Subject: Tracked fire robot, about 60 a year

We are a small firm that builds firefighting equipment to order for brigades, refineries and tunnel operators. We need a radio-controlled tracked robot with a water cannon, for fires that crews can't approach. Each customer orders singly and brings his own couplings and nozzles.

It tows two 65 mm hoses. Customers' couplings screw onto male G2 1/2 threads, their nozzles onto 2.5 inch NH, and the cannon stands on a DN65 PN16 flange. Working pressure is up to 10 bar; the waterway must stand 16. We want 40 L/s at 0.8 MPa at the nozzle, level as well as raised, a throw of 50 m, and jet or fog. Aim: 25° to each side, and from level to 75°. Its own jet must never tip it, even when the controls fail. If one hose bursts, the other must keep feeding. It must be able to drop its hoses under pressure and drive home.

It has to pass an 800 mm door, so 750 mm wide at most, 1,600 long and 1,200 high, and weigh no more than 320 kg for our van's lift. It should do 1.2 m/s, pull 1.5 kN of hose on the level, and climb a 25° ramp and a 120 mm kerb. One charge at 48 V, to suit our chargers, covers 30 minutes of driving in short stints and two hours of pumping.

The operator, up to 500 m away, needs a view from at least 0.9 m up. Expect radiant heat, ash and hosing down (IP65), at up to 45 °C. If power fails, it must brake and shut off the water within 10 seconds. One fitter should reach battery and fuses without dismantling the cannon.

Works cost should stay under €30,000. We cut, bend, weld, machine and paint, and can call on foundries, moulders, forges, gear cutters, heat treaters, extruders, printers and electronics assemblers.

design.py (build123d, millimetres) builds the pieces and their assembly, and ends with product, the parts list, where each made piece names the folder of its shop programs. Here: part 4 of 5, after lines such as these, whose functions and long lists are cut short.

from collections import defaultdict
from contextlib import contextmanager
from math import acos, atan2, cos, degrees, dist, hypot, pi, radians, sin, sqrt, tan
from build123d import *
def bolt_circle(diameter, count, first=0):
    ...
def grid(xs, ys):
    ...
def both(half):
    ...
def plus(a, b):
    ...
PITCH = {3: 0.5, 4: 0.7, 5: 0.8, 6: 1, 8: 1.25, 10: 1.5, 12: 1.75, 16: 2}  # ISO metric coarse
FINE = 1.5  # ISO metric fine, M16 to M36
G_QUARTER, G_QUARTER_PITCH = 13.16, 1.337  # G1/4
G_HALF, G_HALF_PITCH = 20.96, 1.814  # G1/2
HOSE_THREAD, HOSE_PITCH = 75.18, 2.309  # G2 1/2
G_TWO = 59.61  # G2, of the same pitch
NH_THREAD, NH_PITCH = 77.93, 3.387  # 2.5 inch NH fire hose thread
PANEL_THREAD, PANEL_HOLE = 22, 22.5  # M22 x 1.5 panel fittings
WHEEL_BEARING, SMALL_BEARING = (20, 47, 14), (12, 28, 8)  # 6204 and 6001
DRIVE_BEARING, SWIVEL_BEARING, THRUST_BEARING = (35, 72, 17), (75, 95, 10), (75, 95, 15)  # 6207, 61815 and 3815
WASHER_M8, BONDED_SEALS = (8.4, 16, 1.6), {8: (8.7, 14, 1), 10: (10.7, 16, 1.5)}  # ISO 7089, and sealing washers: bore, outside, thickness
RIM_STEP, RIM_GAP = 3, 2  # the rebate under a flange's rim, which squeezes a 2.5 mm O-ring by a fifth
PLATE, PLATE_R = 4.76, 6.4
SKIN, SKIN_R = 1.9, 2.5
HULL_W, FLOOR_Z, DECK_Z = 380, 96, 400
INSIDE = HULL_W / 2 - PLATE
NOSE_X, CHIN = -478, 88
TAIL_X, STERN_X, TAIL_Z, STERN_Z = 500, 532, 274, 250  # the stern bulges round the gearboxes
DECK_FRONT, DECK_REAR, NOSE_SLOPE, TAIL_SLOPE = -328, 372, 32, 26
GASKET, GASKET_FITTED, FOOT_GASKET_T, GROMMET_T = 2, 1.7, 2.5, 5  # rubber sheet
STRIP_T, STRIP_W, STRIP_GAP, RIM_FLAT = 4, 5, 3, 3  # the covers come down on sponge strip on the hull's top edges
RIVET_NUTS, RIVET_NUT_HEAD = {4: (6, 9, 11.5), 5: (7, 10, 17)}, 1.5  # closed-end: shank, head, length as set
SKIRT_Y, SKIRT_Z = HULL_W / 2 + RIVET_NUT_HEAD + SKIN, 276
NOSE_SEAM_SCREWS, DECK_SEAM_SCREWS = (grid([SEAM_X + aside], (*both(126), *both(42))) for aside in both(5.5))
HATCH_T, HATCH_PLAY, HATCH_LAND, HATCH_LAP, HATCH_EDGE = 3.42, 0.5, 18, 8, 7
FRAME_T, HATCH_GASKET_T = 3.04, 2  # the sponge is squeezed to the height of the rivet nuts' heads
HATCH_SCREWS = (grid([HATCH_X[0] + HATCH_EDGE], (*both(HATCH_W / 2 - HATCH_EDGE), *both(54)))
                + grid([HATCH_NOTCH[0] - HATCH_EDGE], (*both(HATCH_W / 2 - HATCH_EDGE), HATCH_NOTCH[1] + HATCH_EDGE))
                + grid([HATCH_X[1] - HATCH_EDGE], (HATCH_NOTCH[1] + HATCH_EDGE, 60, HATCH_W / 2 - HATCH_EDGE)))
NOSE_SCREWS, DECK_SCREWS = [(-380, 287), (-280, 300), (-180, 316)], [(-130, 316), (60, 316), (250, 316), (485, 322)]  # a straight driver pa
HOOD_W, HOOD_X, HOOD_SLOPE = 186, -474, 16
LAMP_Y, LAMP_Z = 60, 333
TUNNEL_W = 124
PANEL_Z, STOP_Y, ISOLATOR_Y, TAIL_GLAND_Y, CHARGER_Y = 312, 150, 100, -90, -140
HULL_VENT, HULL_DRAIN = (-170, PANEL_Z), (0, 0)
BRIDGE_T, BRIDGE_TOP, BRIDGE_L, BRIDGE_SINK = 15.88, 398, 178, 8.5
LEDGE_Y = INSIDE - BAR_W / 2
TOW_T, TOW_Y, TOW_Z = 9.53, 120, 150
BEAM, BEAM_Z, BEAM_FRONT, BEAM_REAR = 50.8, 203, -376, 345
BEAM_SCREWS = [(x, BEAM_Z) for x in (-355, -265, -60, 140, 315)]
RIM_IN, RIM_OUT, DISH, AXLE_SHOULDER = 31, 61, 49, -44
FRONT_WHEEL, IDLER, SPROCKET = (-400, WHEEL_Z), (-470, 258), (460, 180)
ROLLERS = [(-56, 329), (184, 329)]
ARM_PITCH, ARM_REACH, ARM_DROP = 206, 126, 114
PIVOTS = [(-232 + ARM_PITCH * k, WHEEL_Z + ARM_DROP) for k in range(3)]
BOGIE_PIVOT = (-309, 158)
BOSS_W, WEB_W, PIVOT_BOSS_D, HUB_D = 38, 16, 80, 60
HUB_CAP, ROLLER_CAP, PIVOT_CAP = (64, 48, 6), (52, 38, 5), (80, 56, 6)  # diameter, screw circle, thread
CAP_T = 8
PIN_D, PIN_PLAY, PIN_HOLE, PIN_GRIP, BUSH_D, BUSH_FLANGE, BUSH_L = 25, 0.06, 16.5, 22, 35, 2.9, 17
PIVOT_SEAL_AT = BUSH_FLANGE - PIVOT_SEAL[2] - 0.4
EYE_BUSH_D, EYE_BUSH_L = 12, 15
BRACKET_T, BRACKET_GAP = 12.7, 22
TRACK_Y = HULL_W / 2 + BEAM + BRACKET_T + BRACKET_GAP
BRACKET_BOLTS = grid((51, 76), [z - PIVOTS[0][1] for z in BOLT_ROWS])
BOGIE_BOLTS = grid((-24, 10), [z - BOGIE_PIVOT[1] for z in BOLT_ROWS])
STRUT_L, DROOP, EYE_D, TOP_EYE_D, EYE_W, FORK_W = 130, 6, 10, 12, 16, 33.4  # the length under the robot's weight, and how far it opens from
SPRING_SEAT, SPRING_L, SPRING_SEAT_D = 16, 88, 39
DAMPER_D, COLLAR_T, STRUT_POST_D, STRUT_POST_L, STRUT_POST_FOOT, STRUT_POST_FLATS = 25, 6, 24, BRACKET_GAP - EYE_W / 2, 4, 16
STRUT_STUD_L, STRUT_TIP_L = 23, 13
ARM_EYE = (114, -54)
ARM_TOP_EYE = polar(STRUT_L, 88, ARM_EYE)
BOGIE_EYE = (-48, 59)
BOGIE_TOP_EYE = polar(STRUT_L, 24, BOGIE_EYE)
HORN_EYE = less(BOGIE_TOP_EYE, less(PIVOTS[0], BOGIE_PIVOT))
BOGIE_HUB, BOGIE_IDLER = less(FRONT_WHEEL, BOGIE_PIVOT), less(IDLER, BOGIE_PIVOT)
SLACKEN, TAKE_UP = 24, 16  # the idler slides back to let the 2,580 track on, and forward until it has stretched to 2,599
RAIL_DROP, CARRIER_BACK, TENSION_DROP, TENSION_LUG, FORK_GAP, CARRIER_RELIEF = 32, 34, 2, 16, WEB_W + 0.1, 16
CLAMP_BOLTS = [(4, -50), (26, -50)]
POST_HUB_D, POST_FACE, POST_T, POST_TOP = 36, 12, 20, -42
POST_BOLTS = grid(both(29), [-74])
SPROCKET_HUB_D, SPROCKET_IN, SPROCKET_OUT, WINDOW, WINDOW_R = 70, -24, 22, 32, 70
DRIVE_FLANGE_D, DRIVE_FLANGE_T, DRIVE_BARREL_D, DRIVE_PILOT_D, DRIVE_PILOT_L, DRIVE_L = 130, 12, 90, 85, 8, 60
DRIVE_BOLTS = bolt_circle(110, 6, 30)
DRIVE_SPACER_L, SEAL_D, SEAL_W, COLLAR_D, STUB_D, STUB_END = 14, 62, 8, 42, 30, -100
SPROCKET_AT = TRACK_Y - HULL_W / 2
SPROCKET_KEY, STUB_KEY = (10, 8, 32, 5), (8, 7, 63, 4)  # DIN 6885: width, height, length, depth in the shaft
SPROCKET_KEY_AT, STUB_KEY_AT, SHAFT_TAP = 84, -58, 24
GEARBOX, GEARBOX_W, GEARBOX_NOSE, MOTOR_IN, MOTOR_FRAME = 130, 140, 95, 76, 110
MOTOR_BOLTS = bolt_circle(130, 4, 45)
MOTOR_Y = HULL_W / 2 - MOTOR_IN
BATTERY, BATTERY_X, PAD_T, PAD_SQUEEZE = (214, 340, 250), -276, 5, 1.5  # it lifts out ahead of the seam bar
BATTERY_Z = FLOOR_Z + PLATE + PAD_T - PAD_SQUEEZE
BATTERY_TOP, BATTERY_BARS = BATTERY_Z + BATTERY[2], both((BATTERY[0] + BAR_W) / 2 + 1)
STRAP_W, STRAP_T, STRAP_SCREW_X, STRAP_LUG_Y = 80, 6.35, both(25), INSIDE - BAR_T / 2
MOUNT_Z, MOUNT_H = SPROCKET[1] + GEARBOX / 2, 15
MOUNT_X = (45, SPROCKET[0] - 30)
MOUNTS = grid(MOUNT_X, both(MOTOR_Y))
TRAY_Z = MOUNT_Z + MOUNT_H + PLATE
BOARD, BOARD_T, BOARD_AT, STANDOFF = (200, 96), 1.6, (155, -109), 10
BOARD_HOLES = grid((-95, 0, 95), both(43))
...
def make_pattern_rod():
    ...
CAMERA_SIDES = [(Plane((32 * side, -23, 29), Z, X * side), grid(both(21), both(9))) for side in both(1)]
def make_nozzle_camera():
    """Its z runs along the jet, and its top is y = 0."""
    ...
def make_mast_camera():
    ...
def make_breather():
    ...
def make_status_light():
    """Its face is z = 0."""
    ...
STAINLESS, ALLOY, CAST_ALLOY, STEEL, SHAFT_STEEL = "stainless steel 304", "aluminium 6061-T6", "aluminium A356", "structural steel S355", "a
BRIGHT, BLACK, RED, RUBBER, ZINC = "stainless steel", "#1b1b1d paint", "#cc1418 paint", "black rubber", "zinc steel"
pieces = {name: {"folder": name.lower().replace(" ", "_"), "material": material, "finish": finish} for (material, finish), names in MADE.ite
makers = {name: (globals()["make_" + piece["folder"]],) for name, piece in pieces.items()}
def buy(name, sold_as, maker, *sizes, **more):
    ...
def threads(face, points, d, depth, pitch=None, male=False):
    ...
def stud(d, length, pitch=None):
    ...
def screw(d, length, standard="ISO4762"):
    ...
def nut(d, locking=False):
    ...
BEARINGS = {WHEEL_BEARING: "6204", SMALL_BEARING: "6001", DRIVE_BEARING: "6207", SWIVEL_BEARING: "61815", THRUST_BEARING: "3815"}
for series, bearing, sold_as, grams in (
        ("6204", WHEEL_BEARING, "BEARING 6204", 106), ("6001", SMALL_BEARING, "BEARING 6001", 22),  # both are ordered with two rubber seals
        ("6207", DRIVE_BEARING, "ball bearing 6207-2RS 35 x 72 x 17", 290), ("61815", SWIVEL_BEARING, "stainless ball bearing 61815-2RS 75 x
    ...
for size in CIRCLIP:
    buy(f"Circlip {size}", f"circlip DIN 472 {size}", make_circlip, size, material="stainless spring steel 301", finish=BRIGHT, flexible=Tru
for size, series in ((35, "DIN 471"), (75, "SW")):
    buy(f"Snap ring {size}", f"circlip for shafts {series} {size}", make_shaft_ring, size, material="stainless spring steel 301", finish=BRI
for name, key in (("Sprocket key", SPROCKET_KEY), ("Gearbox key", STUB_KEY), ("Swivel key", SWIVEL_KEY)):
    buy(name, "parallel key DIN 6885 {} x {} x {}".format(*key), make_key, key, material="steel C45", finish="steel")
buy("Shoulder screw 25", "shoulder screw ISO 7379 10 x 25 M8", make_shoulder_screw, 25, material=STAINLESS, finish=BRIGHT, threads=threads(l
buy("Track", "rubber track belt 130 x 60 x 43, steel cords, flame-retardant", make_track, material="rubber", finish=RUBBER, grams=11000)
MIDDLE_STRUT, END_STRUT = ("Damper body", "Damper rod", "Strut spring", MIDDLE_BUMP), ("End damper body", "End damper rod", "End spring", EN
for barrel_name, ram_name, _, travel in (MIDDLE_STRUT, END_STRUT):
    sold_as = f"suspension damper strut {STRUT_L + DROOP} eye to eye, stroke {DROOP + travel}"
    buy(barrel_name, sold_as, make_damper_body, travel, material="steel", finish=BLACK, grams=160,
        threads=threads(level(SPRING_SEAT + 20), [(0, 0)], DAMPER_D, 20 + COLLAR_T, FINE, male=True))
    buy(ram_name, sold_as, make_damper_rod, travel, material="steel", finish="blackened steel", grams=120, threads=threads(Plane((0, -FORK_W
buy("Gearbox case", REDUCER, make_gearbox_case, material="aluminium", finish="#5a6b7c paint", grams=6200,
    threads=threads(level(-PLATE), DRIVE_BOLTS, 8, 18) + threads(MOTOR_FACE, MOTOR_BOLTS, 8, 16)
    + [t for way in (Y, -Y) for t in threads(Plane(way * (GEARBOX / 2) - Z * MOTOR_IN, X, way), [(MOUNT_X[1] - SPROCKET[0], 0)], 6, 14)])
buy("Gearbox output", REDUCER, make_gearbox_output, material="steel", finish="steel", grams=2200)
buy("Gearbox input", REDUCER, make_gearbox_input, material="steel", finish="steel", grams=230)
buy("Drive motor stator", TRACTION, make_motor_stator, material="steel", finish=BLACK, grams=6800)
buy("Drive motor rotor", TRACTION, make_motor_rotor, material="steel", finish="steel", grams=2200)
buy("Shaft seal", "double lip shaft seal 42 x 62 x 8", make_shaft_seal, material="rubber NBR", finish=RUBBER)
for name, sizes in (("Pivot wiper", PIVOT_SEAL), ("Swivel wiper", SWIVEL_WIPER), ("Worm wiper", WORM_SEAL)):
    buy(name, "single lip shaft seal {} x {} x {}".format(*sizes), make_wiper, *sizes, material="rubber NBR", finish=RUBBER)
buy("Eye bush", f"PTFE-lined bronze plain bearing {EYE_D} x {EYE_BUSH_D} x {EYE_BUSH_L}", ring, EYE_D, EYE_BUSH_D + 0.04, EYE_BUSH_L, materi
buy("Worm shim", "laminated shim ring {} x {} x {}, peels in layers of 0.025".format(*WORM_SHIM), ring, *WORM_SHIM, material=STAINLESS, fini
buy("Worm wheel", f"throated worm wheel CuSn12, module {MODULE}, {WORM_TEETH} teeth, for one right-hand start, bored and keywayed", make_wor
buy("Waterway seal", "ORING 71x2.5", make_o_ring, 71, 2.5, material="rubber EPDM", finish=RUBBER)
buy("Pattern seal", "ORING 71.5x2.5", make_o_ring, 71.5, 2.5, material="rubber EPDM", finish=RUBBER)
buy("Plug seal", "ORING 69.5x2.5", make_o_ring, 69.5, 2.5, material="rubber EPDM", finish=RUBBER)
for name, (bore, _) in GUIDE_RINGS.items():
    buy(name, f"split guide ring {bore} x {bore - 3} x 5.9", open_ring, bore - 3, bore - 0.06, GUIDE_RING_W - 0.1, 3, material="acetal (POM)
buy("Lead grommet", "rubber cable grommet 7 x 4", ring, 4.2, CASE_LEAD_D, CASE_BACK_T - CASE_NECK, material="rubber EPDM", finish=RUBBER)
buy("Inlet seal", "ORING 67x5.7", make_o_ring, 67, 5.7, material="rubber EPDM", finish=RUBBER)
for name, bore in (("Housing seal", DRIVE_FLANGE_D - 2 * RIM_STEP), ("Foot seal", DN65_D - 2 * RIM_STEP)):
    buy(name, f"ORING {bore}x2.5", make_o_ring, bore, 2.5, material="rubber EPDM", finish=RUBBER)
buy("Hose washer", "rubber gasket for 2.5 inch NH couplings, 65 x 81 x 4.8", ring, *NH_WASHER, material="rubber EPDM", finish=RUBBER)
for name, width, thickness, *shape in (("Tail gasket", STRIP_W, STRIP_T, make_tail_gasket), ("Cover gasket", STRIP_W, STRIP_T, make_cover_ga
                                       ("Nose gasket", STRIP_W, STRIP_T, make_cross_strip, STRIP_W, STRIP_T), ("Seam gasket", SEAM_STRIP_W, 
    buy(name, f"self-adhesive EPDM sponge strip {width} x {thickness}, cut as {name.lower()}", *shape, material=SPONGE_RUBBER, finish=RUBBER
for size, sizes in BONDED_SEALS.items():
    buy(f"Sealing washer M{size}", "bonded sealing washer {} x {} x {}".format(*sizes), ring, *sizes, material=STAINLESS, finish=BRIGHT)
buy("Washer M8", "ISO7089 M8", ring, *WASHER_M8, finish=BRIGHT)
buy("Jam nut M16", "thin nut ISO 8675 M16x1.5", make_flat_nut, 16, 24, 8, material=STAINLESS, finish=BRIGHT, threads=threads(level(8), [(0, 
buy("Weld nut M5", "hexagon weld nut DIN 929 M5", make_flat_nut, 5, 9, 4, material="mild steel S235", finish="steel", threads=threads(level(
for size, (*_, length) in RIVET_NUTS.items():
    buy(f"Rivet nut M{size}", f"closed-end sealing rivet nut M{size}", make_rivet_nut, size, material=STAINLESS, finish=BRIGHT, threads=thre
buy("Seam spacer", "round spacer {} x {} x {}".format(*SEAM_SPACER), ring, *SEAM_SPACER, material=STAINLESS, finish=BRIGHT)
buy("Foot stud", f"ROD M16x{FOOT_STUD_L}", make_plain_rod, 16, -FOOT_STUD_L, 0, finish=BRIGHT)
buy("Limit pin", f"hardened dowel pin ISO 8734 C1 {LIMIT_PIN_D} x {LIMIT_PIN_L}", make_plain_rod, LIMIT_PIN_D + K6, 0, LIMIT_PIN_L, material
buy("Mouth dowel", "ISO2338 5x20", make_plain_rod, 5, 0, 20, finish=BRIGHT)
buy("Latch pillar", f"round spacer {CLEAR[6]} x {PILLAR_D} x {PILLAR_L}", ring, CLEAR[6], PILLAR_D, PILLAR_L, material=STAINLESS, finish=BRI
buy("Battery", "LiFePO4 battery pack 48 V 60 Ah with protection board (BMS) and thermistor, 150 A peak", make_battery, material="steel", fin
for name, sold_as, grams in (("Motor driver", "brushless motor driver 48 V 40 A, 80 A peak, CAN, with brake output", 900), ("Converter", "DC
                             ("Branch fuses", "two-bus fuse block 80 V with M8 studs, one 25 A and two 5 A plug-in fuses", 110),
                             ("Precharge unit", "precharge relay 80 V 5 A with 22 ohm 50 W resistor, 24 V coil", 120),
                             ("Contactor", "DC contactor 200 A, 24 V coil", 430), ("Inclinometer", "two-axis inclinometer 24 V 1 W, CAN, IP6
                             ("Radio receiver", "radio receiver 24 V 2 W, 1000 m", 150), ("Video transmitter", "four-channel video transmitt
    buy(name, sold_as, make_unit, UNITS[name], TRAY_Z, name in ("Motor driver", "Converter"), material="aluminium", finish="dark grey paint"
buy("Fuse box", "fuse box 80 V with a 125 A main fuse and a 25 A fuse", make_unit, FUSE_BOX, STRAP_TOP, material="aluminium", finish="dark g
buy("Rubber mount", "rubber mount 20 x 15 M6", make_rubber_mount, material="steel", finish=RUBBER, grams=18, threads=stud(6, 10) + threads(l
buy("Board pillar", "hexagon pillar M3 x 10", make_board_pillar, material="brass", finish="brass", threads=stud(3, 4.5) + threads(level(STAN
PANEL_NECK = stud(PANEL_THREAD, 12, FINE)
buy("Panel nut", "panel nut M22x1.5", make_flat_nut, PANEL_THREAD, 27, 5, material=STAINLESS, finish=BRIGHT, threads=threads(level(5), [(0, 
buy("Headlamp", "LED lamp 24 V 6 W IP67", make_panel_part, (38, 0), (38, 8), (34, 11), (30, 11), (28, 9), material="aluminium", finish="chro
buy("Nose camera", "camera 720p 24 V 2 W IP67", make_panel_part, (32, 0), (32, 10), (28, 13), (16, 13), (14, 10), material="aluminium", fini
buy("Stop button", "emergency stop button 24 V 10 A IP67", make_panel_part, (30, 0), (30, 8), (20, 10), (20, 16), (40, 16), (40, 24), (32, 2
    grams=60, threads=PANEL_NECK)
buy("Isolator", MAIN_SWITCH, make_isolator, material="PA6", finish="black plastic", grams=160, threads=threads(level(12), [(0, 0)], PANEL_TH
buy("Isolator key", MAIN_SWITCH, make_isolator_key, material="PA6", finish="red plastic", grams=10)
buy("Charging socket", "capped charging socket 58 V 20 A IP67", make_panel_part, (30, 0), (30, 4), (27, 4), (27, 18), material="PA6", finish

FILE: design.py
buy("Bulkhead plug", "bulkhead connector 24 V 5 A IP67", make_panel_part, (28, 0), (28, 4), (20, 4), (20, 16), (12, 22), material="PA6", finish="black plastic", grams=30, threads=PANEL_NECK)
buy("Control aerial", "whip aerial 433 MHz on tilting base", make_aerial, 60, 543, 90, 360, material=STAINLESS, finish=BLACK, grams=220, threads=stud(PANEL_THREAD, 10, FINE))
buy("Video aerial", "whip aerial 340 MHz on tilting base, folded", make_aerial, 100, 670, 30, 305, material=STAINLESS, finish=BLACK, grams=280, threads=stud(PANEL_THREAD, 10, FINE))
VALVE = "small-flange butterfly valve, bore 65, 16 bar, EPDM liner, with modulating worm actuator 24 V 20 W 30 N m, end switches, position signal and capacitor return to shut"
buy("Valve body", VALVE, make_valve_body, material=STAINLESS, finish="#2d5c9e paint", grams=3200, threads=threads(level(VALVE_L / 2), PIPE_BOLTS, 8, VALVE_L))
buy("Valve disc", VALVE, make_valve_disc, material=STAINLESS, finish=BRIGHT, grams=190)
GRIP_COUPLING = "axially restrained grip coupling for 73 mm pipe, 16 bar, EPDM sleeve"
buy("Pipe coupling", GRIP_COUPLING, make_pipe_coupling, material=STAINLESS, finish=BRIGHT, grams=900,
    threads=threads(COUPLING_LOCK.offset(-(COUPLING_LOCK_W + COUPLING_SLIT) / 2), COUPLING_SCREWS, 8, (COUPLING_LOCK_W - COUPLING_SLIT) / 2))
buy("Coupling sleeve", GRIP_COUPLING, make_coupling_sleeve, material="rubber EPDM", finish=RUBBER)
buy("Relief nipple", "saddle weld nipple G2 for 73 mm pipe", make_relief_nipple, material=STAINLESS, finish=BRIGHT,
    threads=threads(level(BRANCH_THREAD_L - BRANCH_DROP), [(0, 0)], G_TWO, BRANCH_THREAD_L, HOSE_PITCH, male=True))
RELIEF = "pilot-operated quick relief valve G2 with union, 16 bar, Kv 50, opens in 0.05 s, set to 5 bar and raised to 10.5 by a proportional pilot 24 V 20 W"
buy("Relief body", RELIEF, make_relief_body, material="aluminium", finish="#2d5c9e paint", grams=2400, threads=threads(level(BRANCH_THREAD_L), [(0, 0)], G_TWO, BRANCH_THREAD_L, HOSE_PITCH))
buy("Relief piston", RELIEF, make_relief_piston, material=STAINLESS, finish=BRIGHT, grams=400)
buy("Dump hose", "EPDM water hose {} x {}, 10 bar".format(*DUMP_HOSE), ring, *DUMP_HOSE, DUMP_HOSE_X[1] - DUMP_HOSE_X[0], material="rubber EPDM", finish=RUBBER)
buy("Hose clamp", "bolt hose clamp 59 to 63", make_hose_clamp, material=STAINLESS, finish=BRIGHT)
buy("Dump elbow", "bulkhead elbow G2 with 50 mm hose tail", make_dump_elbow, material=STAINLESS, finish=BRIGHT, threads=stud(G_TWO, DUMP_NECK_L, HOSE_PITCH))
buy("Dump washer", f"rubber washer 60 x {DUMP_FLANGE_D} x {GASKET}", ring, 60, DUMP_FLANGE_D, GASKET, material="rubber EPDM", finish=RUBBER)
buy("Dump nut", "back nut G2", make_flat_nut, G_TWO, 75, DUMP_NUT_T, material=STAINLESS, finish=BRIGHT, threads=threads(level(DUMP_NUT_T), [(0, 0)], G_TWO, DUMP_NUT_T, HOSE_PITCH))
LATCH = "linear actuator 24 V 60 W 6000 N, 2.5 mm/s, stroke 32, short case, with end switches, IP67"
buy("Latch actuator", LATCH, make_latch_actuator, material=STAINLESS, finish=BRIGHT, grams=1600, threads=threads(level(LATCH_PLATE_T), [(0, 0)], LATCH_NOSE, LATCH_PLATE_T, FINE, male=True))
buy("Latch pin", LATCH, make_latch_pin, material=STAINLESS, finish=BRIGHT, grams=85,
    threads=threads(level(LATCH_DROP + LATCH_BAR[0] + LATCH_THREAD_L), [(0, 0)], LATCH_THREAD, LATCH_THREAD_L, male=True))
CHECK_VALVE = "dual-plate check valve insert 68 x 44, 16 bar, EPDM seat and outer seal"
buy("Check valve", CHECK_VALVE, make_check_valve, material=STAINLESS, finish=BRIGHT, grams=250)
buy("Clapper", CHECK_VALVE, make_clapper, material=STAINLESS, finish=BRIGHT, grams=28)
buy("Bleed screw", "knurled bleed screw M8, finger-tight", make_bleed_screw, material=STAINLESS, finish=BRIGHT, threads=stud(8, 8))
buy("Hose coupling", "fire hose claw coupling KD65 with 2.5 inch BSP thread, 1.6 MPa", make_hose_coupling, material="aluminium", finish="chrome", grams=420,
    threads=threads(level(HOSE_THREAD_L + 1), [(0, 0)], HOSE_THREAD, HOSE_THREAD_L + 1, HOSE_PITCH))
for name, length, sold_as in (("Pan", PAN_MOTOR_L, "DC gear motor 24 V 50 W, 16.7:1, 180 rpm, 2.15 N m, with 5 V Hall encoder, IP67"),
                              ("Tilt", TILT_MOTOR_L, "DC gear motor 24 V 50 W, 40:1, 75 rpm, 4.6 N m, with 5 V Hall encoder, IP67")):
    buy(f"{name} motor", sold_as, make_gearmotor, length, material="steel", finish=BLACK, grams=5 * length)
    buy(f"{name} motor shaft", sold_as, make_gearmotor_shaft, material="steel", finish="steel", grams=20)
buy("Handwheel", "star knob 32 with grub screw", make_handwheel, material="PA6", finish="black plastic", grams=10)
buy("Junction box", "potted junction box 24 V 8 A IP67, six keyed sockets", make_junction_box, material="aluminium", finish=RED, grams=160)
DECK_WALL, POLES = BRIDGE_T + DECK_Z - BRIDGE_TOP + GROMMET_T, {CONNECTOR_D: 12, TILT_CONNECTOR_D: 19}
for name, size, wall in (("Deck connector", CONNECTOR_D, DECK_WALL), ("Tilt connector", TILT_CONNECTOR_D, DECK_WALL), ("Case connector", CONNECTOR_D, CASE_WALL)):
    length = wall + CONNECTOR_PROUD
    buy(name, f"{POLES[size]}-pole bulkhead connector 24 V 8 A IP67, M{size}x1.5 x {length:.0f}", make_conduit_connector, size, length, material="brass", finish=BRIGHT,
        threads=stud(size, length, FINE))
for name, size in (("Connector plug", CONNECTOR_D), ("Tilt plug", TILT_CONNECTOR_D)):
    buy(name, f"{POLES[size]}-pole keyed plug 24 V 8 A IP67, M{size}x1.5, moulded on its leads", make_connector_plug, size, material="brass", finish=BRIGHT,
        threads=threads(level(CONNECTOR_PROUD), [(0, 0)], size, CONNECTOR_PROUD - 1, FINE))
buy("Conduit tie", "cable tie 4.8", make_conduit_tie, material="PA6", finish="black plastic", flexible=True)
buy("Limit switch", "inductive proximity switch M8x1 24 V, range 2 on all metals", make_plain_rod, 8, SWITCH_PROUD - 22, SWITCH_PROUD, material=STAINLESS, finish=BRIGHT, grams=10,
    threads=stud(8, 22 - SWITCH_PROUD, 1))
buy("Grease nipple", "grease nipple DIN 71412 M6", make_grease_nipple, material=STAINLESS, finish=BRIGHT, threads=stud(6, 5))
buy("Gauge elbow", "street elbow G1/4", make_gauge_elbow, material=STAINLESS, finish=BRIGHT, grams=60,
    threads=stud(G_QUARTER, 11, G_QUARTER_PITCH) + threads(Plane((24, 0, GAUGE_RISE), Y, X), [(0, 0)], G_QUARTER, 14, G_QUARTER_PITCH))
buy("Pressure transmitter", "pressure transmitter 2.5 MPa 24 V, G1/4, with angled plug", make_pressure_transmitter, material=STAINLESS, finish=BLACK, grams=180,
    threads=stud(G_QUARTER, 11, G_QUARTER_PITCH))
PATTERN_DRIVE = "linear actuator 24 V 20 W 500 N, stroke 22, with end switches, IP67"
buy("Pattern actuator", PATTERN_DRIVE, make_pattern_actuator, material="aluminium", finish=BLACK, grams=650)
buy("Pattern rod", PATTERN_DRIVE, make_pattern_rod, material=STAINLESS, finish=BRIGHT, grams=50, threads=threads(ROD_EYE_SIDE, [(0, 0)], 5, 5))
buy("Nozzle camera", "aiming camera 720p 24 V 3 W IP67", make_nozzle_camera, material="aluminium", finish=BLACK, grams=450, threads=threads(Plane((0, 0, 0), X, Y), HANGER_BOLTS, 5, 10)
    + [t for face, spots in CAMERA_SIDES for t in threads(face, spots, 3, 7)])
buy("Mast camera", "bullet camera 720p 24 V 3 W IP67, M36x1.5", make_mast_camera, material="aluminium", finish="chrome", grams=160, threads=stud(LENS_THREAD, 10, FINE))
buy("Breather", "pressure vent M12x1.5 IP67", make_breather, material="PA6", finish="white plastic", grams=5, threads=stud(12, 9, FINE))
buy("Drain valve", "one-way enclosure drain M12x1.5 IP67", make_drain_valve, material=STAINLESS, finish=BRIGHT, grams=12, threads=stud(12, PLATE, FINE))
buy("Status light", "LED light panel 24 V 5 W IP67", make_status_light, material="PC", finish="#dbe8f4 plastic", grams=330, threads=threads(Plane.XY, MAST_SCREWS, 4, 8))

# Threads between made pieces
AXIAL = [(0, 0)]
for name, planned in {
    "Front bracket": threads(level(BRACKET_T / 2), [ARM_TOP_EYE, HORN_EYE], 16, BRACKET_T, FINE),
    **{f"{which} bracket": threads(level(BRACKET_T / 2), [ARM_TOP_EYE], 16, BRACKET_T, FINE) for which in ("Middle", "Rear")},
    **{f"{which} beam": threads(level(BEAM), beam_pivots(side), 16, PIN_GRIP + 4) for which, side in (("Left", -1), ("Right", 1))},
    "Pivot pin": threads(level(-BRACKET_GAP - 4), AXIAL, 16, BRACKET_T + PIN_GRIP - 4, male=True),
    "Strut post": threads(level(-3), AXIAL, 16, STRUT_STUD_L - 3, FINE, male=True)
    + threads(level(STRUT_POST_L + EYE_W + STRUT_TIP_L), AXIAL, 8, STRUT_TIP_L - 2, male=True),
    "Riser elbow": threads(level(RISER_H + PORT_TOP), [SPRAY_PORT], G_HALF, 15, G_HALF_PITCH),
    "Standpipe": [t for face in (level(-4), level(STANDPIPE_L + 14)) for t in threads(face, AXIAL, G_HALF, 10, G_HALF_PITCH, male=True)],
    "Spray head": threads(level(SPRAY_SOCKET), AXIAL, G_HALF, SPRAY_SOCKET, G_HALF_PITCH)
    + threads(level(SPRAY_L + SPRAY_STEM_L + DEFLECTOR_T), AXIAL, 6, DEFLECTOR_T - 2, male=True),
    "Deflector": threads(level(DEFLECTOR_T), AXIAL, 6, DEFLECTOR_T),
    "Nozzle base": threads(level(NH_END), AXIAL, NH_THREAD, NH_END - BASE_END - NH_RELIEF, NH_PITCH, male=True),
    "Nozzle body": threads(level(WASHER_FLOOR - NH_RELIEF), AXIAL, NH_THREAD, WASHER_FLOOR - NH_RELIEF - BASE_END - 1, NH_PITCH),
    "Stream straightener": threads(level(VANES_L), AXIAL, 10, VANES_L),
    "Baffle stem": threads(level(NH_END + VANES_L - 3), AXIAL, 10, 17, male=True),
    "Pattern sleeve": threads(POST_SEAT, AXIAL, POST_THREAD, 10, POST_PITCH),
    "Drive post": threads(level(-2), AXIAL, POST_THREAD, POST_STUD_L - 2, POST_PITCH, male=True),
}.items():
    pieces[name]["threads"] = planned


# ======== Putting it together: each copy is placed, given to a body and entered in the order of assembly
places, bodies, benches = defaultdict(list), defaultdict(list, hull=[]), [[]]
joins, joints, stops, loops, couples, followers, springs, drives = ([] for _ in range(8))
SIDES = {"left": -1, "right": 1}


def new(piece, place, body="hull"):
    places[piece].append(place)
    bodies[body].append(copy := f"{piece}-{len(places[piece])}")
    return copy


def axis_of(place, way=Z):
    return (place * Pos(way)).position - place.position


def put(copies, way=None, travel=60, **more):
    benches[-1].append({"put": list(copies), **({"from": way, "travel": travel} if benches[-1] and way is not None and "path" not in more else {}), **more})


def fit(piece, place, body="hull", way=Z, travel=60, **more):
    """Fits one copy; way is the side that it comes from, in its own axes."""
    put([copy := new(piece, place, body)], axis_of(place, way), travel, **more)
    return copy


def fit_all(piece, face, points, body="hull", travel=None):
    length = makers[piece][-1] if makers[piece][0] is make_screw else 25
    put(copies := [new(piece, face * Pos(*p), body) for p in points], axis_of(face), travel or length + 3)
    return copies


def fit_sealed(d, length, face, points, travel=None):
    """Screws that pass the hull below the water line."""
    fit_all(f"Sealing washer M{d}", face, points)
    fit_all(screw(d, length), face * up(BONDED_SEALS[d][2]), points, travel=travel)


def fit_round(piece, face, points, travel, aside, rise=0):
    """Fits copies round a pipe one by one: each comes in from its own side, then along its axis."""
    for point in points:
        place = face * Pos(*point)
        outside = Y * (aside if place.position.Y > face.position.Y else -aside)
        fit(piece, place, path=[axis_of(face, Z * travel), outside, *[Z * rise] * (rise > 0)])


@contextmanager
def group(name, way=None, travel=60, **more):
    benches.append([])
    yield
    steps = benches.pop()
    first = not benches[-1]
    benches[-1].append({"group": name, "steps": steps})
    benches[-1].append({"put": ["@" + name], **({} if first or "path" in more else {"from": way, "travel": travel}), **more})


def join(kind, first, *others):
    joins.extend([first, other, kind] for other in others)


def joint(name, kind, on, at, axis, **more):
    joints.append({"name": name, "type": kind, "on": on, "moves": name, "at": at, "axis": axis, **more})
    return name


def fit_bearing(bearing, place, shaft_body, seat_body, way=Z, travel=60, series=None):
    series = series or BEARINGS[bearing]
    rings = new(f"Inner ring {series}", place, shaft_body), new(f"Outer ring {series}", place, seat_body)
    put(rings, axis_of(place, way), travel)
    return rings


def fit_in_panel(piece, place, thickness):
    copy = fit(piece, place, travel=20)
    fit("Panel nut", place * up(-thickness) * OVER, travel=14)
    return copy


def up(z):
    return Pos(0, 0, z)


def abeam(point, y):
    """Flat pieces stand in the plane of the tracks, their z to the left."""
    return Plane((point[0], y, point[1]), X, -Y).location


def outward(point, side, y=TRACK_Y):
    return Plane((point[0], side * y, point[1]), -X * side, Y * side).location


def fit_on_side(piece, side, y, points):
    return fit_all(piece, outward((0, 0), side, y), [(-side * x, z) for x, z in points])


OVER = Rot(180, 0, 0)
LEDGE_Z = BRIDGE_TOP - BRIDGE_T


def build_hull():
    belly, tail = fit("Belly", Location()), fit("Tail plate", Location(), way=X)
    left = fit("Hull side", abeam((0, 0), -INSIDE))
    bars = [fit("Cross bar", Pos(x, 0, MOUNT_Z), way=Y, travel=HULL_W) for x in (*[BATTERY_X + reach for reach in BATTERY_BARS], MOUNT_X[0])]
    seam = fit("Seam bar", up(RIM_Z), way=Y, travel=HULL_W)
    right = fit("Hull side", abeam((0, 0), HULL_W / 2), way=-Z)
    join("weld", belly, tail)  # all seams TIG
    for plate, side in ((left, -1), (right, 1)):
        join("weld", plate, belly, tail, *bars, seam, fit("Ledge", Pos(0, side * LEDGE_Y, LEDGE_Z)), fit("Strap lug", Pos(BATTERY_X, side * STRAP_LUG_Y, BATTERY_TOP)))
        join("weld", tail, fit("Tow eye", abeam((STERN_X, TOW_Z), side * TOW_Y), way=X))
        join("weld", belly, fit("Tow eye", abeam((NOSE_X + CHIN / 2, FLOOR_Z + CHIN / 2), side * TOW_Y) * Rot(0, 0, 225), way=X))
    join("glue", belly, fit("Battery pad", Pos(BATTERY_X, 0, FLOOR_Z + PLATE), travel=320))
    fit("Drain valve", Pos(*HULL_DRAIN, FLOOR_Z) * OVER, travel=15)
    join("glue", belly, fit("Nose gasket", Pos(NOSE_X + STRIP_W / 2, 0, NOSE_TOP)))
    join("glue", seam, fit("Seam gasket", up(RIM_Z)), *fit_all("Seam spacer", up(RIM_Z), NOSE_SEAM_SCREWS + DECK_SEAM_SCREWS))
    join("glue", tail, fit("Tail gasket", Location(), travel=80))
    for plate, (name, side) in zip((left, right), SIDES.items()):
        join("glue", plate, fit("Cover gasket", abeam((0, 0), side * (HULL_W - STRIP_W) / 2 + STRIP_W / 2), way=Y))
        join("crimp", plate, *fit_on_side("Rivet nut M5", side, HULL_W / 2, NOSE_SCREWS + DECK_SCREWS))
        beam = Plane((0, side * HULL_W / 2, BEAM_Z), X, Y * side).location
        fit(f"{name.title()} beam", beam)
        fit_sealed(10, 25, beam * up(-PLATE) * OVER, [(x, 0) for x, _ in BEAM_SCREWS], 70)


def on_shaft(shaft_d, key, at):
    return Plane((shaft_d / 2 - key[3], 0, at), Z, X).location


def build_drive(name, side):
    wall = Plane((SPROCKET[0], side * HULL_W / 2, SPROCKET[1]), X, Y * side).location
    motor = Plane((SPROCKET[0] - GEARBOX_NOSE, side * MOTOR_Y, SPROCKET[1]), Z * side, -X).location
    turning = joint(f"{name} sprocket", "hinge", "hull", (wall * up(SPROCKET_AT)).position, -Y)
    rotor = joint(f"{name} rotor", "hinge", "hull", motor.position, X)
    with group(f"{name} gearmotor", path=[(-36, -side * 28, 0), (0, 0, 320)]):
        put(gearbox := [new("Gearbox case", wall), new("Gearbox output", wall, turning), new("Gearbox input", wall, rotor)])
        put(motor_parts := [new("Drive motor stator", motor), new("Drive motor rotor", wall * MOTOR_FACE.location, rotor)], -X)
        fit_all(screw(8, 25), motor * up(12), MOTOR_BOLTS)
    with group(f"{name} final drive", Y * side, 120):
        housing = fit("Drive housing", wall)
        join("press", housing, fit("Shaft seal", wall * up(DRIVE_L - SEAL_W - 1)))
        outer = fit_bearing(DRIVE_BEARING, wall * up(DRIVE_LIP - DRIVE_BEARING[2]), turning, "hull", -Z)
        fit("Bearing spacer", wall * up(DRIVE_BEARING[2]), way=-Z)
        inner = fit_bearing(DRIVE_BEARING, wall, turning, "hull", -Z)
        fit("Circlip 72", wall * OVER)
        fit("Housing seal", wall * up(RIM_GAP / 2), way=-Z)
        shaft = fit("Drive shaft", wall, turning, travel=170)
        fit("Snap ring 35", wall * OVER, turning, travel=110)
        for key, place in (("Gearbox key", on_shaft(STUB_D, STUB_KEY, STUB_KEY_AT)), ("Sprocket key", on_shaft(DRIVE_BEARING[0], SPROCKET_KEY, SPROCKET_KEY_AT))):
            fit(key, wall * place, turning)
        join("press", shaft, outer[0], inner[0])
        join("press", housing, outer[1], inner[1])
    fit_sealed(8, 30, wall * up(DRIVE_FLANGE_T), DRIVE_BOLTS)
    sprocket = fit("Sprocket", wall * up(SPROCKET_AT), turning)
    fit("End washer", wall * up(SPROCKET_AT + SPROCKET_OUT), turning)
    fit(screw(10, 25), wall * up(SPROCKET_AT + SPROCKET_OUT + 6), turning)
    couples.append({"follows": rotor, "drive": turning, "ratio": 25, "between": [gearbox[2], gearbox[1]], "unit": True})
    drives.append({"joint": turning, "by": motor_parts, "rated": 107, "peak": 200, "speed": 720, "brake": True})  # 4.8 N m x 25 x 0.9; 1.44 m/s
    return sprocket


def build_relief():
    """The relief valve and its way out through the belly; the pipework comes down into its union later."""
    front, rear = DUMP_HOSE_X
    along, valve = Plane((0, 0, DUMP_Z), -Z, X).location, Pos(RELIEF_X, 0, RELIEF_Z)
    fit("Dump washer", Pos(DUMP_X, 0, FLOOR_Z + PLATE), travel=320)
    with group("dump line", Z, 320):
        elbow, hose = fit("Dump elbow", Pos(DUMP_X, 0, DUMP_SEAT)), fit("Dump hose", along * up(front), way=-Z)
        clamps = [fit("Hose clamp", along * up(at), way=-Z, travel=at - front + 30) for at in (rear - HOSE_CLAMP_W - 8, front + 8)]
    fit("Dump nut", Pos(DUMP_X, 0, FLOOR_Z) * OVER, travel=20)
    piston = joint("relief", "slide", "hull", (valve * up(RELIEF_SEAT)).position, -Z, range=[0, RELIEF_LIFT])
    put(unit := [new("Relief body", valve), new("Relief piston", valve, piston)], path=[-X * 70, Z * 300])
    joints[-1]["holds_by"] = unit  # its own spring holds it shut
    join("press", hose, elbow, unit[0])
    join("clamp", hose, *clamps)
    stops.extend({"joint": piston, "at": at, "between": unit} for at in (0, RELIEF_LIFT))

def build_electrics():
    fit("Battery", Pos(BATTERY_X, 0, BATTERY_Z), travel=320)
    fit("Battery strap", Pos(BATTERY_X, 0, BATTERY_TOP))
    fit_all(screw(6, 18), Pos(BATTERY_X, 0, STRAP_TOP), STRAP_SCREWS)
    fit_all("Fuse box", up(STRAP_TOP), FUSE_BOX[3])
    fit_all(screw(4, 8), up(STRAP_TOP + UNIT_FOOT), unit_screws(FUSE_BOX))
    fit("Isolator", switch := Plane((TAIL_X, ISOLATOR_Y, PANEL_Z), Y, X).location, path=[-X * 20, Z * 130])
    fit("Panel nut", switch, travel=20)
    fit("Isolator key", switch, travel=20)
    for piece, y in (("Stop button", STOP_Y), ("Bulkhead plug", TAIL_GLAND_Y), ("Charging socket", CHARGER_Y)):
        fit_in_panel(piece, Plane((TAIL_X, y, PANEL_Z), Y, X).location, PLATE)
    fit("Breather", Plane((TAIL_X, *HULL_VENT), Y, X).location)
    fit_all("Rubber mount", up(MOUNT_Z), MOUNTS)
    with group("electronics", Z, 160):
        fit("Electronics tray", up(TRAY_Z))
        for name, unit in UNITS.items():
            fit_all(name, up(TRAY_Z), unit[3])
            fit_all(screw(4, 8), up(TRAY_Z + UNIT_FOOT), unit_screws(unit))
        fit("Splash guard", guard := Pos(GUARD_X, GUARD_Y, TRAY_Z))
        fit_all(screw(4, 8), guard * up(SKIN), GUARD_SCREWS)
        fit_all("Board pillar", board := Pos(*BOARD_AT, TRAY_Z), BOARD_HOLES)
        fit("Control board", board * up(STANDOFF))
        fit_all(screw(3, 6), board * up(STANDOFF + BOARD_T), BOARD_HOLES)
    fit_all(screw(6, 12), up(TRAY_Z), MOUNTS)


def along_pipe(x):
    return Plane((x, 0, PIPE_Z), Y, X).location


def fit_coupling(place):
    put([casing := new("Pipe coupling", place), new("Coupling sleeve", place)], axis_of(place, Z))
    fit_all(screw(8, 30), place * COUPLING_LOCK.location, COUPLING_SCREWS)
    return casing


def build_stub(name, face):
    with group(name, X):
        join("weld", stub := fit("Stub pipe", face * up(PIPE_FLANGE_T - PIPE_SOCKET)), fit("Pipe flange", face, way=-Z))
    return stub


def build_pipework():
    valve_front, valve_rear, wall = along_pipe(VALVE_X - VALVE_L / 2) * OVER, along_pipe(VALVE_X + VALVE_L / 2), along_pipe(TAIL_X - PLATE) * OVER
    top = Pos(PAN_X, 0, BRIDGE_TOP)
    with group("pipework", Z, 140):
        plate, riser = fit("Monitor bridge", top), fit("Riser pipe", Pos(PAN_X, 0, PIPE_Z), way=-Z)
        front = fit("Front pipe", Plane((PAN_X, 0, PIPE_Z), Z, X).location, way=-X)
        join("weld", riser, plate, front)
        for piece, spot in zip(("Deck connector", "Tilt connector"), CONDUITS):
            fit(piece, Pos(*spot, LEDGE_Z) * OVER)
        join("weld", front, fit("Pipe flange", valve_front, way=-Z), fit("Relief nipple", Pos(RELIEF_X, 0, PIPE_Z), way=-Z))
        put(valve := [new("Valve body", along_pipe(VALVE_X)), new("Valve disc", along_pipe(VALVE_X), "valve")], X)
        fit_round(screw(8, 25, "ISO4017"), valve_front * up(PIPE_FLANGE_T), PIPE_BOLTS, 40, 200)
        stubs = [build_stub("valve stub", valve_rear)]
        fit_round(screw(8, 25, "ISO4017"), valve_rear * up(PIPE_FLANGE_T), PIPE_BOLTS, 40, 200)
        spool = valve_rear * up(PIPE_FLANGE_T - PIPE_SOCKET + STUB_PIPE_L + PIPE_GAP)
        couplings = [fit_coupling(spool * up(-PIPE_GAP / 2))]  # both stay slack until bridge and socket are screwed tight
        rear = fit("Rear pipe", spool)
        couplings.append(fit_coupling(spool * up(REAR_PIPE_L + PIPE_GAP / 2)))
        stubs.append(build_stub("tail stub", wall))
        for coupling, stub in zip(couplings, stubs):
            join("clamp", coupling, stub, rear)
    fit_all(screw(8, 20), top * up(-BRIDGE_SINK), MONITOR_BRIDGE_BOLTS)
    fit("Inlet seal", along_pipe(TAIL_X - PLATE / 2))
    socket = fit("Release socket", along_pipe(TAIL_X))
    fit_round(screw(8, 30), wall * up(PIPE_FLANGE_T), PIPE_BOLTS, 33, 30, 150)
    with group("mast bridge", Z):
        fit("Mast bridge", top := Pos(MAST_AT[0], 0, BRIDGE_TOP))
        fit("Deck connector", Pos(*MAST_AT, LEDGE_Z) * OVER)
    fit_all(screw(8, 20), top * up(-BRIDGE_SINK), MAST_BRIDGE_BOLTS)
    joint("valve", "hinge", "hull", (VALVE_X, 0, PIPE_Z), Y, range=[0, 90])
    drives.append({"joint": "valve", "by": valve, "rated": 30, "peak": 40, "speed": 15, "brake": True})
    return socket


INLET = Pos(WYE_X, 0, PIPE_Z) * Rot(WYE_ROLL, 0, 0) * Rot(0, WYE_DROOP, 0)


def build_branch(name, end, swivel):
    """A hose's coupling behind its check valve, so that one line may be dry, weaker or burst."""
    plates = {f"{name} clapper {k + 1}": end * Rot(0, 0, 180 * k) for k in range(2)}
    for body, place in plates.items():
        joint(body, "hinge", swivel, (place * up(CHECK_HINGE)).position, axis_of(place, -X), range=[0, CHECK_SWING], holds_by="load")
    fit("Waterway seal", end * up(-(RECESS + PILOT_L) / 2), swivel)
    with group(f"{name} barrel", axis_of(end)):
        fit("Inlet barrel", end, swivel)
        seat, *clappers = insert = [new("Check valve", end, swivel), *[new("Clapper", place, body) for body, place in plates.items()]]
        put(insert, axis_of(end, -Z))
    stops.extend({"joint": body, "at": 0, "between": [clapper, seat]} for body, clapper in zip(plates, clappers))
    fit_all(screw(5, 20), end * up(BARREL_FLANGE_T), BARREL_BOLTS, swivel)
    fit("Hose coupling", end * up(BARREL_L) * Rot(0, 0, 60), swivel)


def build_inlet(socket):
    axes = along_pipe(TAIL_X)
    join("press", socket, *fit_all("Mouth dowel", axes * up(SOCKET_L - 12), MOUTH_DOWELS))
    fit("Socket mouth", axes)
    fit_all(screw(6, 30), axes * up(SOCKET_END), MOUTH_SCREWS)
    fit("Grease nipple", axes * SOCKET_FLANK.location)  # for the fork, the lands and the seal
    swivel = joint("inlet swivel", "hinge", "hull", (WYE_X, 0, PIPE_Z), X)
    with group("inlet", X, 100):
        wye, plug = fit("Inlet wye", INLET, swivel), fit("Release plug", axes, swivel, -Z)
        join("weld", wye, plug)
        fit("Mouth ring", axes * up(GUIDE_RINGS["Mouth ring"][1]), swivel, -Z, 70)
        join("press", plug, fit("Plug collar", axes * up(PLUG_COLLAR_FROM), swivel, -Z))
        fit("Snap ring 75", axes * up(PLUG_COLLAR_FROM) * OVER, swivel)
        fit("Guide ring", axes * up(GUIDE_RINGS["Guide ring"][1]), swivel, -Z)
        seal = fit("Plug seal", axes * up(PLUG_SEAL), swivel, -Z)
        joints[-1]["holds_by"] = [seal, socket]
        fit("Sealing washer M8", bleed := INLET * BLEED_FACE.location, swivel)
        fit("Bleed screw", bleed * up(BONDED_SEALS[8][2]), swivel)  # lets off the pressure that the check valves trap
        for name, branch in zip(SIDES, BRANCHES):
            build_branch(name, INLET * branch.location, swivel)
    under = Pos(TAIL_X + LATCH_AT, 0, PIPE_Z - LATCH_DROP)
    latch = joint("hose release", "slide", "hull", under.position, -Z, range=[0, LATCH_STROKE])
    with group("latch", -Z, 80):
        fit("Latch plate", under)
        put(actuator := [new("Latch actuator", under), new("Latch pin", under, latch)], -Z)
        fit("Latch fork", axes * up(LATCH_AT), latch, Y)
        fit_all("Latch pillar", under * up(LATCH_PLATE_T), PILLARS)
    fit_all(screw(6, 65), under * OVER, PILLARS)
    stops.extend({"joint": latch, "at": at, "between": actuator} for at in (0, LATCH_STROKE))
    drives.append({"joint": latch, "by": actuator, "rated": 6000, "peak": 7500, "speed": 2.5, "brake": True})  # gritty, at 16 bar, in tow: 2 x 0.3 x (6.9 + 1.9) = 5.3 kN


def screw_down(seam, skirt):
    fit_all(screw(4, 12, "ISO7380"), up(DECK_Z), seam)
    for side in both(1):
        fit_on_side(screw(5, 16, "ISO7380"), side, SKIRT_Y, skirt)


def build_deck():
    sill = up(DECK_Z - SKIN - FRAME_T)
    with group("deck", Z, 160):
        cover, rim, land = fit("Deck cover", Location()), fit("Hatch rim", sill, way=-Z, travel=140), fit("Hatch land", sill, way=-Z, travel=140)
        join("weld", rim, cover, land)
        join("crimp", land, *fit_all("Rivet nut M4", sill, HATCH_SCREWS))
        join("glue", land, fit("Hatch gasket", sill))
        for side in both(1):
            join("weld", cover, fit("Tunnel cheek", abeam((0, 0), side * (TUNNEL_W + SKIN) / 2), way=Y, travel=80))
        for piece, y in (("Control aerial", -AERIAL_Y), ("Video aerial", AERIAL_Y)):
            fit_in_panel(piece, Pos(AERIAL_X, y, deck_height(AERIAL_X)) * Rot(0, TAIL_SLOPE, 0), SKIN)
        join("glue", cover, fit("Conduit grommet", up(DECK_Z)))
    screw_down(DECK_SEAM_SCREWS, DECK_SCREWS)
    fit("Hatch", sill * up(RIVET_NUT_HEAD), travel=20)
    fit_all(screw(4, 12, "ISO10642"), sill * up(RIVET_NUT_HEAD + HATCH_T), HATCH_SCREWS)


def build_nose():
    """Ten screws free it, and it draws off forward under the monitor."""
    with group("nose", path=[Z * 8, -X * 360]):
        cover, hood = fit("Nose cover", Location()), fit("Nose hood", Location())
        join("weld", cover, hood)
        for side in both(1):
            join("weld", fit("Nose cheek", abeam((0, 0), side * (HOOD_W + SKIN) / 2), way=Y), cover, hood)
        for piece, y in (("Headlamp", -LAMP_Y), ("Nose camera", 0), ("Headlamp", LAMP_Y)):
            fit_in_panel(piece, Plane((HOOD_X, y, LAMP_Z), Y, -X).location, SKIN)
    screw_down(NOSE_SEAM_SCREWS, NOSE_SCREWS)


def build_mast():
    mast = Pos(*MAST_AT)
    head, wall = mast * Pos(NECK_X, 0, HEAD_Z), mast * abeam((0, 0), MAST_WALL - MAST_W / 2)
    lid = head * up(HEAD_H + GASKET_FITTED)
    cap_screws = mast * Plane((0, MAST_CAP[2], MAST_TOP - CAP_SCREW_DROP), X, Y).location
    fit("Mast gasket", mast * up(DECK_Z))
    fit("Connector plug", mast * up(DECK_Z + GROMMET_T))  # on its slack leads, while the finished mast stands beside it
    with group("mast", Z):
        foot, tube = fit("Mast foot", mast * up(MAST_SEAT)), fit("Mast tube", mast)
        gussets = [fit("Mast gusset", mast * abeam((-MAST_L / 2, MAST_TOP - MAST_CAP_SINK - 0.5), y), way=-X) for y in both(MAST_W / 2 - MAST_R - 2)]
        nuts = [fit("Weld nut M5", cap_screws * Pos(x, 0, MAST_W / 2 - MAST_WALL - MAST_CAP[2]) * OVER, way=Y, travel=30) for x in CAP_SCREW_X]
        join("weld", tube, foot, *gussets, *nuts)
        with group("light", path=[Y * 10, Z * 450]):
            panel, gasket = fit("Status light", wall * up(-GASKET)), fit("Window gasket", wall)
        join("glue", gasket, panel, tube)
        fit_all(screw(4, 12, "ISO7380"), wall * up(MAST_WALL), MAST_SCREWS)
        with group("camera head", Z):
            fit("Mast cap", mast * up(MAST_TOP))
            fit("Neck gasket", head * up(-GASKET_FITTED))
            fit("Camera housing", head)
            fit_all(screw(6, 45), mast * Pos(NECK_X, 0, MAST_TOP) * OVER, NECK_BOLTS)
            for lens in LENSES:
                fit("Mast camera", head * lens.location)
            fit(screw(4, 6, "ISO7380"), head * LENSES[0].location * Pos(*HEAD_SCREW))
            fit("Lid gasket", head * up(HEAD_H))
            fit("Camera lid", lid)
            fit_all(screw(4, 14, "ISO7380"), lid * up(LID_T - LID_BEVEL), LID_SCREWS)
            fit("Breather", lid * Pos(BREATHER_X, 0, LID_T))
        fit_all(screw(5, 16, "ISO7380"), cap_screws, grid(CAP_SCREW_X, [0]))
    put([new(screw(10, 25), mast * Pos(*spot, MAST_FROM - 10)) for spot in MAST_BOLTS], path=[Z * 40, Y * 120])


def build_wheels(name, piece, seat, seat_body, bore, out):
    """Twin wheels on a live axle. bore: the seat's axes, z toward its circlip; out: the axle's, z outward."""
    small = piece == "Return roller"
    bearing, (_, pcd, thread) = (SMALL_BEARING, ROLLER_CAP) if small else (WHEEL_BEARING, HUB_CAP)
    joint(name, "hinge", seat_body, out.position, -Y)
    rings = [fit_bearing(bearing, bore * up(z), name, seat_body) for z in (-bearing[2], 0)]
    fit(f"Circlip {bearing[1]}", bore * up(bearing[2]), seat_body)
    discs = rims = [fit(piece, place, name) for place in (out, out * OVER)]
    if piece == "Road wheel":
        rims = [fit("Tyre", place, name) for place in (out, out * OVER)]
        joins.extend([disc, tyre, "glue"] for disc, tyre in zip(discs, rims))
    pin = fit("Roller axle" if small else "Wheel axle", out, name, travel=140)
    fit(nut(10 if small else 16, locking=True), out * OVER * up(DISH), name)
    fit("Roller cap" if small else "Hub cap", out * up(DISH), name)
    fit_all(screw(thread, 20, "ISO7380"), out * up(DISH + CAP_T), bolt_circle(pcd, 4), name)
    join("press", pin, *discs, *[inner for inner, _ in rings])
    join("press", seat, *[outer for _, outer in rings])
    return name, rims


def swing(eye, top_eye, strut):
    """The angles of a lever at which its strut is open and shut."""
    a, b = hypot(*eye), hypot(*top_eye)
    spread = lambda length: degrees(acos((a * a + b * b - length * length) / (2 * a * b)))
    return [int(100 * (spread(STRUT_L) - spread(STRUT_L - shut))) / 100 for shut in (-DROOP, strut[-1])]


def build_strut(lever, side, pivot, eye, top_eye, strut):
    """Builds a strut and pins it to its lever, on the bench."""
    body_piece, rod_piece, spring_piece, bump = strut
    low, high = outward(plus(pivot, eye), side), outward(plus(pivot, top_eye), side)
    way = (low.position - high.position).normalized()
    place = Plane(high.position, (Y * side).cross(way), way).location
    barrel = joint(f"{lever} strut", "hinge", "hull", high.position, Y)
    ram = joint(f"{lever} strut rod", "slide", barrel, low.position, -way, range=[-DROOP, bump])
    with group(barrel, -way):
        put(damper := [new(body_piece, place, barrel), new(rod_piece, place, ram)])
        spring = fit(spring_piece, place * up(SPRING_SEAT), way=-Z, travel=120)
        fit("Preload collar", place * up(SPRING_SEAT - COLLAR_T), barrel, -Z, 30)
    fit("Shoulder screw 25", low * up(FORK_W / 2), ram)
    loops.append({"between": [ram, lever], "at": low.position, "axis": Y})
    springs.append({"copy": spring, "from": [barrel, (place * up(SPRING_SEAT)).position], "to": [ram, (place * up(SPRING_SEAT + SPRING_L)).position]})
    stops.extend({"joint": lever, "at": at, "between": damper} for at in swing(eye, top_eye, strut))


@contextmanager
def suspended(lever, side, pivot, eye, top_eye, strut):
    """A lever is built aside with its wheels and strut, then hung on its pivot pin and its strut post."""
    place, high = outward(pivot, side), outward(plus(pivot, top_eye), side)
    fit("Strut post", high * up(-BRACKET_GAP), travel=40)
    fit("Jam nut M16", high * up(-BRACKET_GAP - BRACKET_T) * OVER, path=[Y * -side * 12, Z * 160])
    with group(lever, Y * side, 150):
        yield
        build_strut(lever, side, pivot, eye, top_eye, strut)
    fit("Pivot pin", place, travel=90)
    fit("Washer M8", high * up(EYE_W / 2))
    fit(nut(8, locking=True), high * up(EYE_W / 2 + WASHER_M8[2]))
    fit("Pivot cap", place * up(BOSS_W / 2), lever)
    fit_all(screw(PIVOT_CAP[2], 16, "ISO7380"), place * up(BOSS_W / 2 + CAP_T), bolt_circle(PIVOT_CAP[1], 4), lever)


def build_lever(piece, body, pivot, side, eye):
    lever = fit(piece, flat := abeam(pivot, side * TRACK_Y), body)
    for end in (flat * up(BOSS_W / 2), flat * OVER * up(BOSS_W / 2)):
        join("press", fit("Pivot bush", end, body), lever, fit("Pivot wiper", end * up(PIVOT_SEAL_AT), body))
    join("press", lever, fit("Eye bush", flat * Pos(*eye, -EYE_BUSH_L / 2), body))
    fit("Grease nipple", flat * PIVOT_NIPPLE_FACE.location, body, travel=20)
    return lever, flat


def build_bogie(name, side):
    body = joint(f"{name} bogie", "hinge", "hull", outward(BOGIE_PIVOT, side).position, Y, range=swing(BOGIE_EYE, BOGIE_TOP_EYE, END_STRUT))
    with suspended(body, side, BOGIE_PIVOT, BOGIE_EYE, BOGIE_TOP_EYE, END_STRUT):
        bogie, flat = build_lever("Bogie", body, BOGIE_PIVOT, side, BOGIE_EYE)
        idler = flat * Pos(*BOGIE_IDLER)
        tip = idler * Plane((CARRIER_BACK, -TENSION_DROP, 0), Y, X).location
        tensioner = joint(f"{name} tensioner", "screw", body, tip.position, -X, pitch=PITCH[8], range=[360 * run / PITCH[8] for run in (-SLACKEN, TAKE_UP)])
        slide = joint(f"{name} idler slide", "slide", body, idler.position, -X, range=[-SLACKEN, TAKE_UP])
        carrier = fit("Idler carrier", idler, slide, Y)
        clamps = fit_all(screw(8, 40, "ISO4017"), idler * up(BOSS_W / 2), CLAMP_BOLTS, slide)
        fit(nut(8), tip * up(SLACKEN + 1 + TENSION_LUG), body, travel=15)  # locks the tension screw
        jack = fit(screw(8, 65, "ISO4017"), tip * up(65), tensioner)
        followers.append({"joint": slide, "between": [carrier, jack], "toward": -1})  # the track's tension keeps the carrier on the screw
        stops.extend({"joint": slide, "at": at, "between": [bolt, bogie]} for at, bolt in zip((TAKE_UP, -SLACKEN), clamps))
        wheels = [build_wheels(f"{name} wheel 1", "Road wheel", bogie, body, flat * Pos(*BOGIE_HUB), outward(FRONT_WHEEL, side) * Rot(0, 0, 72)),
                  build_wheels(f"{name} idler", "Idler wheel", carrier, slide, idler, outward(IDLER, side) * Rot(0, 0, 36))]
    fit(nut(16, locking=True), outward(BOGIE_PIVOT, side) * up(-BRACKET_GAP - BRACKET_T) * OVER, path=[Y * -side * (PIN_GRIP + 2), Z * -130])
    return wheels


def build_running_gear(name, side, sprocket):
    plate_y, face_y = side * (TRACK_Y - BRACKET_GAP - BRACKET_T / 2), TRACK_Y - BRACKET_GAP
    for piece, pivot in zip(("Front bracket", "Middle bracket", "Rear bracket", "Bogie bracket"), (*PIVOTS, BOGIE_PIVOT)):
        fit(piece, abeam(pivot, plate_y), way=-Z * side)
        bolt, spots = (screw(8, 30, "ISO10642"), BOGIE_BOLTS) if pivot == BOGIE_PIVOT else (screw(8, 30), BRACKET_BOLTS)
        fit_all(bolt, outward(pivot, side, face_y), [(-side * x, z) for x, z in spots])
    wheels = build_bogie(name, side)
    for k, (pivot, strut) in enumerate(zip(PIVOTS, (MIDDLE_STRUT, MIDDLE_STRUT, END_STRUT))):
        body = joint(f"{name} arm {k + 1}", "hinge", "hull", outward(pivot, side).position, -Y, range=swing(ARM_EYE, ARM_TOP_EYE, strut))
        with suspended(body, side, pivot, ARM_EYE, ARM_TOP_EYE, strut):
            arm, flat = build_lever("Trailing arm", body, pivot, side, ARM_EYE)
            hub = outward(plus(pivot, (ARM_REACH, -ARM_DROP)), side) * Rot(0, 0, 45)
            wheels.append(build_wheels(f"{name} wheel {k + 2}", "Road wheel", arm, body, flat * Pos(ARM_REACH, -ARM_DROP), hub))
    for k, centre in enumerate(ROLLERS):
        place = outward(centre, side)
        with group(f"{name} roller post {k + 1}", Y * side, 150):
            wheels.append(build_wheels(f"{name} roller {k + 1}", "Return roller", fit("Roller post", place), "hull", place, place * Rot(0, 0, 70)))
            (reach, drop), length = POST_BOLTS[1], 50  # the jack screw bears on the front clamp screw
            fit(screw(8, length, "ISO4017"), place * Plane((side * reach, drop + 4 + length, POST_T / 2 - BRACKET_GAP), Z, Y).location)
        fit_all("Washer M8", place * up(POST_T - BRACKET_GAP), POST_BOLTS)
        fit_all(screw(8, 30), place * up(POST_T - BRACKET_GAP + WASHER_M8[2]), POST_BOLTS)
    put([track := new("Track", abeam((0, 0), side * TRACK_Y))], in_place="wound")  # the endless track is levered on over the slackened idler
    for wheel_joint, rims in wheels:
        couples.append({"follows": wheel_joint, "drive": f"{name} sprocket", "between": [rims[0], sprocket], "belt": track})
    return wheels[len(PIVOTS) + 1]


def build_swivel(name, place, clock, housing_body, sleeve_body, hand):
    """Builds a swivel on its elbow. place: the housing's axes; clock: the sleeve's angle in it; hand: the end of the worm that has the motor."""
    keyed, motor_end, free_end = place * Rot(0, 0, clock), place * WORM_ENDS[hand > 0].location, place * WORM_ENDS[hand < 0].location
    in_mesh = Rot(0, 0, hand * (clock - 90) * WORM_TEETH)  # the worm meets the wheel a quarter turn from its key
    spindle = motor_end * up(-HOUSING_W / 2) * in_mesh
    worm_body = joint(f"{name} worm", "hinge", housing_body, spindle.position, axis_of(place, X))
    fit("Waterway seal", keyed * up(SLEEVE_TOP + (RECESS + PILOT_L) / 2), sleeve_body, -Z)
    sleeve = fit("Swivel sleeve", keyed, sleeve_body, -Z)
    fit_all(screw(5, 16), keyed * up(SLEEVE_FLANGE + 5) * OVER, FLANGE_BOLTS, sleeve_body)
    join("press", sleeve, *[fit("Limit pin", keyed * limit_pin_face(angle).location * up(-10), sleeve_body, travel=20) for angle in LIMIT_PINS[name]])
    with group(f"{name} housing", axis_of(place, -Z), 70):
        housing = fit("Swivel housing", place, housing_body)
        upper = fit_bearing(THRUST_BEARING, place * up(SWIVEL_LIP - THRUST_BEARING[2]), sleeve_body, housing_body, -Z)  # the water's thrust is 7.1 kN at 16 bar
        join("press", housing, fit("Swivel wiper", place * up(HOUSING_H + 0.6 - SWIVEL_WIPER[2]), housing_body))  # its rim lies flush, so no water stands on it
        join("press", housing, *fit_all("Limit pin", place * up(HOUSING_H - STOP_PIN_SUNK), STOP_PINS, housing_body))
        fit_all("Limit switch", place * up(HOUSING_H), SWITCHES, housing_body)
        fit("Grease nipple", place * NIPPLE_FACE.location, housing_body)
        fit("Junction box", place * JUNCTION_FACE.location, housing_body)
        fit_all(screw(4, 25), place * JUNCTION_FACE.location * up(JUNCTION[2] - 6), JUNCTION_BOLTS, housing_body)
    for seat in (keyed * Rot(0, 0, angle) for angle in SWIVEL_KEYS):
        fit("Swivel key", seat * on_shaft(SWIVEL_BEARING[0], SWIVEL_KEY, WORM_WHEEL_Z), sleeve_body, path=[axis_of(seat, X * 4), axis_of(seat, -Z * 60)])
    gear = fit("Worm wheel", keyed * up(WORM_WHEEL_Z), sleeve_body, -Z)
    lower = fit_bearing(SWIVEL_BEARING, place * up(SEAT_PILOT), sleeve_body, housing_body, -Z)
    fit("Snap ring 75", keyed * up(SEAT_PILOT) * OVER, sleeve_body)
    worm = fit("Worm", spindle, worm_body, travel=130, lead=WORM_LEAD, at=spindle.position)
    ends = [fit_bearing(SMALL_BEARING, end * up(WORM_END - HOUSING_W / 2 - SMALL_BEARING[2]), worm_body, housing_body, travel=30, series="7001")
            for end in (motor_end, free_end)]  # face to face, for 2.4 kN of thrust at peak torque
    fit("Worm shim", free_end * up(WORM_CAP_END) * OVER, housing_body, -Z, 25)
    join("press", fit("Worm cap", free_end, housing_body, travel=20), fit("Worm wiper", free_end * up(END_PLATE_T - WORM_SEAL[2]), housing_body, travel=20))
    put(motor := [new(f"{name.title()} motor", motor_end, housing_body), new(f"{name.title()} motor shaft", motor_end * in_mesh, worm_body)], axis_of(motor_end))
    for end in (motor_end, free_end):
        fit_all(screw(4, 12, "ISO4762" if end is motor_end else "ISO7380"), end * up(END_PLATE_T), GEARMOTOR_BOLTS, housing_body)
    join("press", sleeve, upper[0], lower[0])
    join("press", worm, ends[0][0], ends[1][0])
    join("press", housing, upper[1], lower[1], ends[0][1], ends[1][1])
    couples.append({"follows": worm_body, "drive": name, "ratio": WORM_TEETH * (1 if sleeve_body == name else -1), "between": [worm, gear]})
    return motor, worm, spindle


PAN_BASE = Pos(PAN_X, 0, DECK_Z + FOOT_H) * Rot(0, 0, 90)
JET = (-X).rotate(Axis.Y, ELEVATION)
TILT_BASE = Plane((PAN_X - TILT_AHEAD, TILT_Y, TILT_Z), JET, Y).location
NOZZLE = Plane((PAN_X - TILT_AHEAD, TILT_Y - OUTLET_SIDE, TILT_Z), -Y, JET).location
